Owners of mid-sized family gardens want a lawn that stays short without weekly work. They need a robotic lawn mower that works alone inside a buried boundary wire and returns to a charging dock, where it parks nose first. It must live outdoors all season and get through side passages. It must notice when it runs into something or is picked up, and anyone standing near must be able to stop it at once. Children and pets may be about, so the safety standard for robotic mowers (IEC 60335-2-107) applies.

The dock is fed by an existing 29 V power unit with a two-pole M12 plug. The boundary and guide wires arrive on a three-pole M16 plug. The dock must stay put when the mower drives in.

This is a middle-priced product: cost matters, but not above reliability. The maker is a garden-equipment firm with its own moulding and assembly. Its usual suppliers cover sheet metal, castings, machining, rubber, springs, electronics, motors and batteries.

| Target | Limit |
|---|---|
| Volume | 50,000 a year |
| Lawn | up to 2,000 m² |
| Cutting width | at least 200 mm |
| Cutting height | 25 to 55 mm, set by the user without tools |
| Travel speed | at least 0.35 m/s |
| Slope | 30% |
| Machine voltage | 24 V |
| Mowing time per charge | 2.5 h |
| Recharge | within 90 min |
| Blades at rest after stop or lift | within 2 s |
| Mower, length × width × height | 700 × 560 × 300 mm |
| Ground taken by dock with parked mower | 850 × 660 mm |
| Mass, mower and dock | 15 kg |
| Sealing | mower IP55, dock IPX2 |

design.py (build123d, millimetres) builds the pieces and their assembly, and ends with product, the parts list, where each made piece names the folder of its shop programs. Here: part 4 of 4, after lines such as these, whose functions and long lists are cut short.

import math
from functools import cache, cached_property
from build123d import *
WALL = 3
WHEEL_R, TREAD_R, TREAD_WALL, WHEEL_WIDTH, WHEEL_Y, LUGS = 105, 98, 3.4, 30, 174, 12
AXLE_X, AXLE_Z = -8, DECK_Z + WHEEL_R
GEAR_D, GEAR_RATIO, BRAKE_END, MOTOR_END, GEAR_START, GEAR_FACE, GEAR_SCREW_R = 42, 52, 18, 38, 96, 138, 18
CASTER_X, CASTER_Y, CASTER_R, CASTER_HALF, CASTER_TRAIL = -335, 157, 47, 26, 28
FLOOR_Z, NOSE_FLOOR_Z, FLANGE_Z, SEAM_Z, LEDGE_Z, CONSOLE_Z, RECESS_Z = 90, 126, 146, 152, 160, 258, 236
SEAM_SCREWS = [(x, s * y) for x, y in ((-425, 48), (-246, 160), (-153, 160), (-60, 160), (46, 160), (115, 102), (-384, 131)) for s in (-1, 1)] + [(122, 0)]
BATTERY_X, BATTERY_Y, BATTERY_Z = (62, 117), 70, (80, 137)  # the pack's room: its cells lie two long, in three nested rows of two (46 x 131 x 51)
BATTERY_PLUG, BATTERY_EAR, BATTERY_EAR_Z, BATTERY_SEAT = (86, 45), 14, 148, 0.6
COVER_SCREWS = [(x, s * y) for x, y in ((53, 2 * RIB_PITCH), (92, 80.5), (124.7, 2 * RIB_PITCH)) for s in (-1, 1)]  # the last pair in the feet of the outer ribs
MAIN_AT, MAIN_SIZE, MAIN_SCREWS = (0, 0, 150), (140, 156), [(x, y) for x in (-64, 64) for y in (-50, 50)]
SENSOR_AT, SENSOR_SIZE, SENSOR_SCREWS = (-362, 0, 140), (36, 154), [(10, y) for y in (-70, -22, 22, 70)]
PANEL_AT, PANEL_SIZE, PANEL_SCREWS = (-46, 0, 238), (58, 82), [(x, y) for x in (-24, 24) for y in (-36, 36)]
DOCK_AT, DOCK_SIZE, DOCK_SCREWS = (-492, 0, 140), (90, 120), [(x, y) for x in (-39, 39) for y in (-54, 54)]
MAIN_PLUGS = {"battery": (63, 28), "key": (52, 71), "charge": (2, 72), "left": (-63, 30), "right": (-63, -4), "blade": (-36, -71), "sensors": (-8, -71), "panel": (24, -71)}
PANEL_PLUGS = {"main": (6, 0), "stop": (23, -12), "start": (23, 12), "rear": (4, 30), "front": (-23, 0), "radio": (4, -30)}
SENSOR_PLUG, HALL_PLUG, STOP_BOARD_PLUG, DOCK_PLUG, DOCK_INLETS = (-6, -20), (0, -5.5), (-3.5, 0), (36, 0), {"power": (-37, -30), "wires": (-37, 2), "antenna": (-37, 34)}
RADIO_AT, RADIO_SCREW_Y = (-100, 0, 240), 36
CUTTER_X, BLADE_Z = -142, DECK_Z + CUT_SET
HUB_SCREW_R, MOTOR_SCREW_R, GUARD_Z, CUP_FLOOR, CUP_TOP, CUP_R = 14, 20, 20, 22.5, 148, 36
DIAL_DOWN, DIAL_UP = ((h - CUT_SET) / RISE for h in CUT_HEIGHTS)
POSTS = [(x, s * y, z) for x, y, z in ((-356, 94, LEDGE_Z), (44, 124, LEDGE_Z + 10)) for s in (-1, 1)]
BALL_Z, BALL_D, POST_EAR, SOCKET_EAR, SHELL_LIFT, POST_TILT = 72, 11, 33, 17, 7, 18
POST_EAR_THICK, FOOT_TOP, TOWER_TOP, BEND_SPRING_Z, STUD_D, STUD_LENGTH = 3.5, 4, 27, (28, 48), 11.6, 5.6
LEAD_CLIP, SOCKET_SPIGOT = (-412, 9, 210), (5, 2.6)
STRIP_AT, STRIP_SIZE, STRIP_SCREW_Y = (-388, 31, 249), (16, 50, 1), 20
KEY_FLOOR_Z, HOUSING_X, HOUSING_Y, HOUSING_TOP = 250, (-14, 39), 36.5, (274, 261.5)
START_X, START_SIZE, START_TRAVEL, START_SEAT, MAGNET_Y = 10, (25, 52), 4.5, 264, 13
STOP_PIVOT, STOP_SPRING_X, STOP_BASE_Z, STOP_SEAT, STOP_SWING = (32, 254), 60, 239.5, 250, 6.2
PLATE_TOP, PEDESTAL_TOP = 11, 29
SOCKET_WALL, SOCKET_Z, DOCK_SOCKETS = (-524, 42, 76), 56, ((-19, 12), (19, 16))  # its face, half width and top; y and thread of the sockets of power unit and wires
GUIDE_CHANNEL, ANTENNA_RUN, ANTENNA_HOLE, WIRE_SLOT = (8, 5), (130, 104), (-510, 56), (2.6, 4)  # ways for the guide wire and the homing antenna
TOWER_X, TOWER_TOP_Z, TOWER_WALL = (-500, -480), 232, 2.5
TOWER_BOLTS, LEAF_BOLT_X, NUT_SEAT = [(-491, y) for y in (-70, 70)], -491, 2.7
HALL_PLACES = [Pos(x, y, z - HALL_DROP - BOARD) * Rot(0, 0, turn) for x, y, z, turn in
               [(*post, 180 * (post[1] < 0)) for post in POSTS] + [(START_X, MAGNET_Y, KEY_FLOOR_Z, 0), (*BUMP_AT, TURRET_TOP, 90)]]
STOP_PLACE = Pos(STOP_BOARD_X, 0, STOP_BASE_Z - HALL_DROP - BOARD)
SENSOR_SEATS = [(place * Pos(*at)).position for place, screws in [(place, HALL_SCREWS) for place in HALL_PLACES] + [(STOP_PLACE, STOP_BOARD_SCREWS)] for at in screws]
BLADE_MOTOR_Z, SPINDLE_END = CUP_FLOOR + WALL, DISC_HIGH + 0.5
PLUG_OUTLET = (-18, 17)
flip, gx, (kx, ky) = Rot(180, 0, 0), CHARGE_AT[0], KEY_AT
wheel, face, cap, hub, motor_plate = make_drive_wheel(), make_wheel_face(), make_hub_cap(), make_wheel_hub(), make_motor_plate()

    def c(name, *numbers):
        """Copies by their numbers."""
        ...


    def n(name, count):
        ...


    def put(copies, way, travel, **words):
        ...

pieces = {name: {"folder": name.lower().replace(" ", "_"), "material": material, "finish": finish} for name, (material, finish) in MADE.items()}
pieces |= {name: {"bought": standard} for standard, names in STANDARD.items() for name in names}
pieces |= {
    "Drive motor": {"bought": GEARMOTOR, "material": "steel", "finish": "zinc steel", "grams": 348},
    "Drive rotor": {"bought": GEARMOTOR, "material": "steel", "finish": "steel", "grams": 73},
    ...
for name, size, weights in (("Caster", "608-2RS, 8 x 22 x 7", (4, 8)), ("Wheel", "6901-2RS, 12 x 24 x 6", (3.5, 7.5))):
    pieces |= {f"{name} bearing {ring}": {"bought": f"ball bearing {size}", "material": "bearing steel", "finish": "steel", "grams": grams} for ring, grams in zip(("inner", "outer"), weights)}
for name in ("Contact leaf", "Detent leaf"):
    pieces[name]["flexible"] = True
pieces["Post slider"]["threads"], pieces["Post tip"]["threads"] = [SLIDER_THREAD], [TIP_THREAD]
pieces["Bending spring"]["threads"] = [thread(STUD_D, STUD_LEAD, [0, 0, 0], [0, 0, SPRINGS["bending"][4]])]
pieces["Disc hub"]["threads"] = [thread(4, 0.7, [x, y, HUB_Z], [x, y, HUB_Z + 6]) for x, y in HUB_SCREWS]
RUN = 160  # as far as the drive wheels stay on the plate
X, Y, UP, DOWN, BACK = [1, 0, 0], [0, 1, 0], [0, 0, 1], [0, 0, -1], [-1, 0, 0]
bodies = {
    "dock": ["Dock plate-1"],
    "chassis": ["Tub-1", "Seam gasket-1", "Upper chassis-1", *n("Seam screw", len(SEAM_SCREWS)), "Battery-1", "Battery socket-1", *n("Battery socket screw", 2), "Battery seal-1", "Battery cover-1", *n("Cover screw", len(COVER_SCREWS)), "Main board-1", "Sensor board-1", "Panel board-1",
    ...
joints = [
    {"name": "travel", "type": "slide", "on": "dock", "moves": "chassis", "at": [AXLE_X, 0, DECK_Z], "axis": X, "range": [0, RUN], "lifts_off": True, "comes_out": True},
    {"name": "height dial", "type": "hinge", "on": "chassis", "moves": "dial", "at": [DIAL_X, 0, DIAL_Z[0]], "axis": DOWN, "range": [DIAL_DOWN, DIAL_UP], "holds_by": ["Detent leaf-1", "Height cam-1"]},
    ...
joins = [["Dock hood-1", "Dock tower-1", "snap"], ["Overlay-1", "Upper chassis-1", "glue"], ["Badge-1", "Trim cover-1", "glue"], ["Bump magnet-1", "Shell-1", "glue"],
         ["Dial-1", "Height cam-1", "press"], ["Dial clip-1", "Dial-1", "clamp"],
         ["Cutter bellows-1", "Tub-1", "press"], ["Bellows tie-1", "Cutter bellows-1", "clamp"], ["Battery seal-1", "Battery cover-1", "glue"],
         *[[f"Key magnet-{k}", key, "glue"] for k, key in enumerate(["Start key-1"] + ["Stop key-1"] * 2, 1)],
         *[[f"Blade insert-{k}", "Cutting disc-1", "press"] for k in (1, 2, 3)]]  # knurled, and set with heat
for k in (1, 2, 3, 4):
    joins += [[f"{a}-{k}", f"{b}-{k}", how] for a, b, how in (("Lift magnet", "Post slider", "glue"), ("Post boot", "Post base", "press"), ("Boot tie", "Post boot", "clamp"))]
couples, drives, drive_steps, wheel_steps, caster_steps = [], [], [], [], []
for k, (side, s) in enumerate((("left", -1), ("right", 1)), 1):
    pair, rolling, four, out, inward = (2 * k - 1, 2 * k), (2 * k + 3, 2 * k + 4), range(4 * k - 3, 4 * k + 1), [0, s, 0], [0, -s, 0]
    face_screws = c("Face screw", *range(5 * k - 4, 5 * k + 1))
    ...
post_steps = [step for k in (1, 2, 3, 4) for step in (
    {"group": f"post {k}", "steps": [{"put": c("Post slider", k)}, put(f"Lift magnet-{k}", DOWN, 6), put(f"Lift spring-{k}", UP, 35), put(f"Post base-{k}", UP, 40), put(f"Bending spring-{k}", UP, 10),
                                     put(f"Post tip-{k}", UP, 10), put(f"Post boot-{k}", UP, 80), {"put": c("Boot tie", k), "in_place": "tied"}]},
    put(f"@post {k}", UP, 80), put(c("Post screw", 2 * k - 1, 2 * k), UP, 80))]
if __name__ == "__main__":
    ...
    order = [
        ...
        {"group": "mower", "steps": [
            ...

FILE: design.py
            put("Cutter bellows-1", DOWN, 55), {"put": ["Bellows tie-1"], "in_place": "tied"}, put("Cutter guard-1", DOWN, 25),
            put(n("Motor screw", 4), DOWN, 25), put("Spindle key-1", X, 6), put("Disc hub-1", DOWN, 20), put("Spindle washer-1", DOWN, 10), put("Spindle screw-1", DOWN, 15),
            *drive_steps, *caster_steps, put(["Main board-1", "Sensor board-1"], UP, 25), put(n("Board screw", 8), UP, 25), put("Seam gasket-1", UP, 10),
            {"group": "upper", "steps": [
                {"put": ["Upper chassis-1"]}, put(["Overlay-1", "Start spring-1", "Stop spring-1", *n("Screw O-ring", 4)], UP, 15),
                {"group": "start key", "steps": [{"put": ["Start key-1"]}, put("Key magnet-1", DOWN, 10)]}, {"group": "stop key", "steps": [{"put": ["Stop key-1"]}, put(c("Key magnet", 2, 3), DOWN, 15)]},
                put("@start key", UP, 25), put("@stop key", UP, 30), put("Key housing-1", UP, 30), put(n("Housing screw", 4), DOWN, 30),
                put(["Panel board-1", "Radio module-1", *n("Hall board", len(HALL_PLACES)), "Stop board-1", "Dial O-ring-1"], DOWN, 90),
                put([*n("Panel board screw", 4), *n("Radio screw", 2), *n("Sensor screw", len(SENSOR_SEATS))], DOWN, 30), *post_steps]},
            put("@upper", UP, 115), put(n("Seam screw", len(SEAM_SCREWS)), UP, 30), {"group": "dial", "steps": [{"put": ["Dial-1"]}, put("Dial clip-1", DOWN, 12)]}, put("@dial", UP, 20),
            put("Battery-1", DOWN, 70), {"group": "battery cover", "steps": [{"put": ["Battery cover-1"]}, put("Battery seal-1", UP, 10)]},
            put("@battery cover", DOWN, 10), put(n("Cover screw", len(COVER_SCREWS)), DOWN, 20), *wheel_steps,
            {"group": "disc", "steps": [{"put": ["Cutting disc-1"]}, put(n("Blade insert", 3), UP, 10), put(n("Blade", 3), DOWN, 5), put(n("Blade screw", 3), DOWN, 12)]}, put("@disc", DOWN, 15), put(n("Disc screw", 3), DOWN, 15),
            {"group": "shell", "steps": [{"put": ["Shell-1"]}, put(["Green panel-1", "Front trim-1", "Trim cover-1"], UP, 100), put("Badge-1", UP, 10), put("Bump magnet-1", DOWN, 10), put(n("Shell screw", 14), DOWN, 20), put(n("Socket", 4), DOWN, 20),
                                         put(n("Socket washer", 8), DOWN, 20), put(n("Socket screw", 8), DOWN, 20), put(n("Charging strip", 2), UP, 10), put(n("Strip screw", 4), UP, 12),
                                         put("Lead clip-1", DOWN, 20), put("Clip screw-1", DOWN, 20)]},
            put("@shell", UP, 230), put("Charge plug-1", DOWN, 15)]},
        put("@mower", X, 250),
    ]

    def drive(run, swivel, disc, seconds):
        move = {"travel": run, "cutting disc": disc}
        for side in ("left", "right"):
            move |= {f"{side} wheel": math.degrees(run / WHEEL_R), f"{side} swivel": swivel, f"{side} caster wheel": -math.degrees(run / CASTER_R)}
        return {"move": move, "seconds": seconds}

    def lead(d, colour, *points):
        """A cable through (x, y, z, direction) on the chassis, or (x, y, z, direction, body)."""
        return {"d": d, "finish": f"{colour} rubber", "through": [[p[4] if len(p) > 4 else "chassis", list(p[:3]), p[3]] for p in points]}

    def plug(origin, spot, height):
        return origin[0] + spot[0], origin[1] + spot[1], origin[2] + height

    main = {name: plug(MAIN_AT, spot, 10) for name, spot in MAIN_PLUGS.items()}
    hub = {name: plug(PANEL_AT, spot, -8) for name, spot in PANEL_PLUGS.items()}
    *lifts, start, bump = (tuple((place * Pos(*HALL_PLUG, -8)).position) for place in HALL_PLACES)
    inlets = {name: (DOCK_AT[0] - 10, y, DOCK_AT[2] + u) for name, (u, y) in DOCK_INLETS.items()}
    (loop_end, loop_side), loop_z = ANTENNA_RUN, WIRE_SLOT[1] - 1.4
    # Rails: 29 V 3.4 A from the power unit, through dock board, contact leaves and charging strips, to the main board's charger, which gives 3.3 A and then 25.2 V by itself.
    # 24 V 4.3 A (7.6 A peak) from the battery, through the safety key and a slow 6.3 A fuse; the motors' rail hangs on it behind a switch.
    # 5 V 1 A from a step-down converter that battery or dock feeds (radio, motors' Hall sensors, stop circuit); 3.3 V 0.3 A (processor and tilt sensor; sensor, Hall, stop and panel boards).
    # Each wheel motor (1 A, limited to 2.1 A) and the blade motor (2 A, limited to 2.8 A) has an L6235 driver and one 8-core cable for its three phases and Hall sensors.
    # A wheel motor's cable has two more cores, which feed its brake from the motors' rail: 4 W to open it, then 1 W. The two leads pass each other at different heights.
    # The sensor cable brings two loop coils. The four lift sensors, the collision sensor, both keys and the radio plug into the panel board, whose 20-core cable lies in a loop:
    # it is plugged in with the upper chassis held 150 over the tub. Plugs of different jobs differ in series or poles.
    # The stop key has two sensors, each with its own wire, window comparator and latch. A pressed key, a lost magnet or an open wire clears the latches: one brakes all three motors,
    # the other cuts their rail 2 s later, and only the start key sets them again. The dock board pulses the boundary loop, the guide wire and the antenna under the plate.
    cables = [
        lead(5, "red", (*BATTERY_PLUG, BATTERY_Z[1] + WALL + 16, UP), (75, 37, 181, [-4, -3, 0]), (*main["battery"], DOWN)),
        lead(3, "red", (kx, ky, FLOOR_Z + 30, UP), (28, 92, 141, [-4, -2, 2]), (12, 85, 162, UP), (33, 77, 182, [5, -2, 0]), (*main["key"], DOWN)),
        *[lead(5, "black", (AXLE_X, s * BRAKE_END, AXLE_Z + 6 + 6 * s, [0, -s, 0]), (AXLE_X - 22, s * (BRAKE_END - 24), AXLE_Z + 10 + 6 * s, BACK), (-74, -s * 14, 136, [-3, 0, 1]), (-95, main[side][1], 158, UP), (-79, main[side][1], 177, X), (*main[side], DOWN))
          for side, s in (("left", -1), ("right", 1))],
        lead(5, "black", (CUTTER_X + 8, 0, BLADE_Z + BLADE_MOTOR_Z + 52, UP, "cutter"), (CUTTER_X + 8, -12, BLADE_Z + CUP_TOP - 8, UP, "cutter"), (CUTTER_X + 14, -34, BLADE_Z + CUP_TOP + 9, [1, -3, 0], "cutter"),
             (-105, -80, 196, [2, -1, -1]), (-62, -76, 186, X), (*main["blade"], DOWN)),
        lead(4, "grey", (*plug(SENSOR_AT, SENSOR_PLUG, 10), UP), (-345, -30, 168, X), (-285, -85, 165, [1, -1, 0]), (-230, -120, 160, X), (-80, -120, 165, X), (-22, -88, 178, [1, 2, 0]), (*main["sensors"], DOWN)),
        lead(6, "grey", (*hub["main"], DOWN), (-40, 28, 202, Y), (-5, 66, 196, X), (48, 25, 192, [0, -1, 0]), (48, -28, 192, [0, -1, 0]), (35, -59, 186, [-3, -4, -2]), (*main["panel"], DOWN)),
        lead(3, "grey", (RADIO_AT[0] + 8, -22, RADIO_AT[2] - 9, DOWN), (-67, -27, 212, X), (*hub["radio"], UP)),
        lead(4, "grey", (*plug(tuple(STOP_PLACE.position), STOP_BOARD_PLUG, -8), DOWN), (42, -4, 204, BACK), (-5, -12, 212, BACK), (*hub["stop"], UP)),
        lead(2.5, "black", (*start, DOWN), (-6, 10, 216, BACK), (*hub["start"], UP)),
        lead(2.5, "black", (*bump, DOWN), (-303, 12, 190, [2, 2, 0]), (-255, 66, 196, [3, 1, 0]), (-130, 70, 204, X), (-84, 22, 214, [1, -2, 0]), (*hub["front"], UP)),
        *[lead(2.5, "black", (*at, DOWN), (at[0] + 9, at[1], at[2] - 8, X), (-312, s * 88, 145, [3, 0, 2]), (-262, s * 82, 192, [3, 0, 1]), (-130, s * 74, 207, X), (-86, s * 26, 214, [1, -2 * s, 0]), (*hub["front"], UP))
          for at, s in zip(lifts[:2], (-1, 1))],
        *[lead(2.5, "black", (*at, DOWN), (at[0] - 11, at[1], at[2] - 10, BACK), (-5, s * 114, 147, [-3, 0, 1]), (-34, s * 104, 182, [-1, -s, 3]), (-56, 30 + s * 30, 211, [0, -s, 0]), (*hub["rear"], UP))
          for at, s in zip(lifts[2:], (-1, 1))],
        *[lead(2.2, colour, (STRIP_AT[0], s * (STRIP_AT[1] - STRIP_SCREW_Y - 3), STRIP_AT[2] + 2, [0, -s, 0], "shell"), (STRIP_AT[0], s * 1.2, STRIP_AT[2] - 5, DOWN, "shell"), (STRIP_AT[0], s * 1.2, 228, DOWN, "shell"),
               *[(LEAD_CLIP[0] + u, s * 1.2, LEAD_CLIP[2] - 4, BACK, "shell") for u in (4, -4)], (-436, s * 1.2, 180, DOWN, "shell"), (-428, s * 1.2, 125, [1, 0, -2]), (-385, s * 1.2, 100, X),
               (gx + PLUG_OUTLET[0], s * 1.2, NOSE_FLOOR_Z - PLUG_OUTLET[1], X)) for s, colour in ((-1, "black"), (1, "red"))],
        *[lead(2.2, colour, (gx, s * 1.2, NOSE_FLOOR_Z + 12, UP), (-315, 35, 160 + s * 1.2, [1, 2, 0]), (-230, 120, 160 + s * 1.2, X), (-70, 120, 165 + s * 1.2, X), (-10, 88, 178 + s * 1.2, [1, -2, 0]),
               (main["charge"][0] - s * 2.5, *main["charge"][1:], DOWN)) for s, colour in ((-1, "black"), (1, "red"))],
        *[lead(2.2, colour, (DOCK_AT[0] - 10, s * 2, DOCK_AT[2] + DOCK_PLUG[0], BACK, "dock"), (DOCK_AT[0] - 20, s * 12, 195, UP, "dock"), (LEAF_BOLT_X - 4, s * STRIP_AT[1], TOWER_TOP_Z - 7, [2, 0, 1], "dock"))
          for s, colour in ((-1, "black"), (1, "red"))],
        *[lead(4, "black", (*inlets[name], BACK, "dock"), (-515, inlets[name][1], 91, DOWN, "dock"), (-498, y, 68, DOWN, "dock"), (SOCKET_WALL[0] + 13, y, SOCKET_Z, BACK, "dock"))
          for name, (y, _d) in zip(("power", "wires"), DOCK_SOCKETS)],
        *[lead(2.4, "black", (*inlets["antenna"], BACK, "dock"), (-516, 46, 88, DOWN, "dock"), (ANTENNA_HOLE[0], ANTENNA_HOLE[1] + s * 1.5, PEDESTAL_TOP - WALL, DOWN, "dock"), (-490, 56 + s * 14, 12, [2, s, 0], "dock"),
               (-455, s * 80, 6, [1, s, 0], "dock"), *[(x, s * loop_side, loop_z, X, "dock") for x in (-412, loop_end - 15)], *[(loop_end, s * y, loop_z, [0, -s, 0], "dock") for y in (loop_side - 15, 0)]) for s in (-1, 1)],
    ]

    product = {
        "name": "Robotic lawn mower with charging dock", "yearly": 50000, "pieces": pieces, "bodies": bodies, "joins": joins, "joints": joints, "couples": couples,
        "drives": drives + [{"joint": "cutting disc", "by": ["Blade motor-1", "Blade rotor-1"], "rated": 0.15, "peak": 0.21, "speed": 16800, "brake": False}],
        "followers": [{"joint": "cutting height", "between": ["Motor cup-1", "Height cam-1"], "toward": -1}],
        "stops": [{"joint": "height dial", "at": at, "between": ["Height cam-1", "Motor cup-1"]} for at in (DIAL_DOWN, DIAL_UP)]
        + [{"joint": "post 1", "at": at, "between": ["Shell-1", "Upper chassis-1"]} for at in (-POST_TILT, POST_TILT)],
        "bends": [[f"Contact leaf-{k}", f"Charging strip-{k}"] for k in (1, 2)],
        "loops": [{"between": [f"post {k}", "shell"], "type": "ball", "at": [x, y, z + BALL_Z], "axis": Y} for k, (x, y, z) in enumerate(POSTS, 1) if k > 1],
        "springs": [{"copy": "Cutter bellows-1", "from": ["chassis", [CUTTER_X, 0, NOSE_FLOOR_Z]], "to": ["cutter", [CUTTER_X, 0, BLADE_Z + CUP_FLOOR]]},
                    {"copy": "Start spring-1", "from": ["chassis", [START_X, 0, KEY_FLOOR_Z]], "to": ["start key", [START_X, 0, START_SEAT + 3]]},
                    {"copy": "Stop spring-1", "from": ["chassis", [STOP_SPRING_X, 0, STOP_BASE_Z]], "to": ["stop key", [STOP_SPRING_X, 0, STOP_SEAT + 1]]},
                    *[{"copy": f"{name}-{k}", "from": [start, [x, y, z + low]], "to": [end, [x, y, z + high]]} for k, (x, y, z) in enumerate(POSTS, 1) for name, start, low, end, high in (
                        ("Lift spring", "sliders", FOOT_TOP, "chassis", TOWER_TOP - 2.5), ("Bending spring", "sliders", BEND_SPRING_Z[0], f"post {k}", BEND_SPRING_Z[1]), ("Post boot", "chassis", 6, f"post {k}", BEND_SPRING_Z[1]))]],
        "order": order, "cables": cables,
        "show": [{"move": {"height dial": DIAL_UP, "start key": START_TRAVEL}, "seconds": 1}, {"move": {"start key": 0}, "seconds": 0.2}, drive(RUN, 180, 540, 2), drive(0, 0, 1080, 2),
                 {"move": {"post 1": POST_TILT * 0.8, "stop key": STOP_SWING}, "seconds": 0.3}, {"move": {"post 1": 0, "stop key": 0, "height dial": 0}, "seconds": 0.7}],
        "spec": {"grams": 13100, "volts": 24, "ip": 55, "run_hours": 2.5},  # about 11 kg for the mower, and an estimate of 2.1 kg for the dock; the sealing is the mower's, and the dock is drip-proof (IPX2)
    }
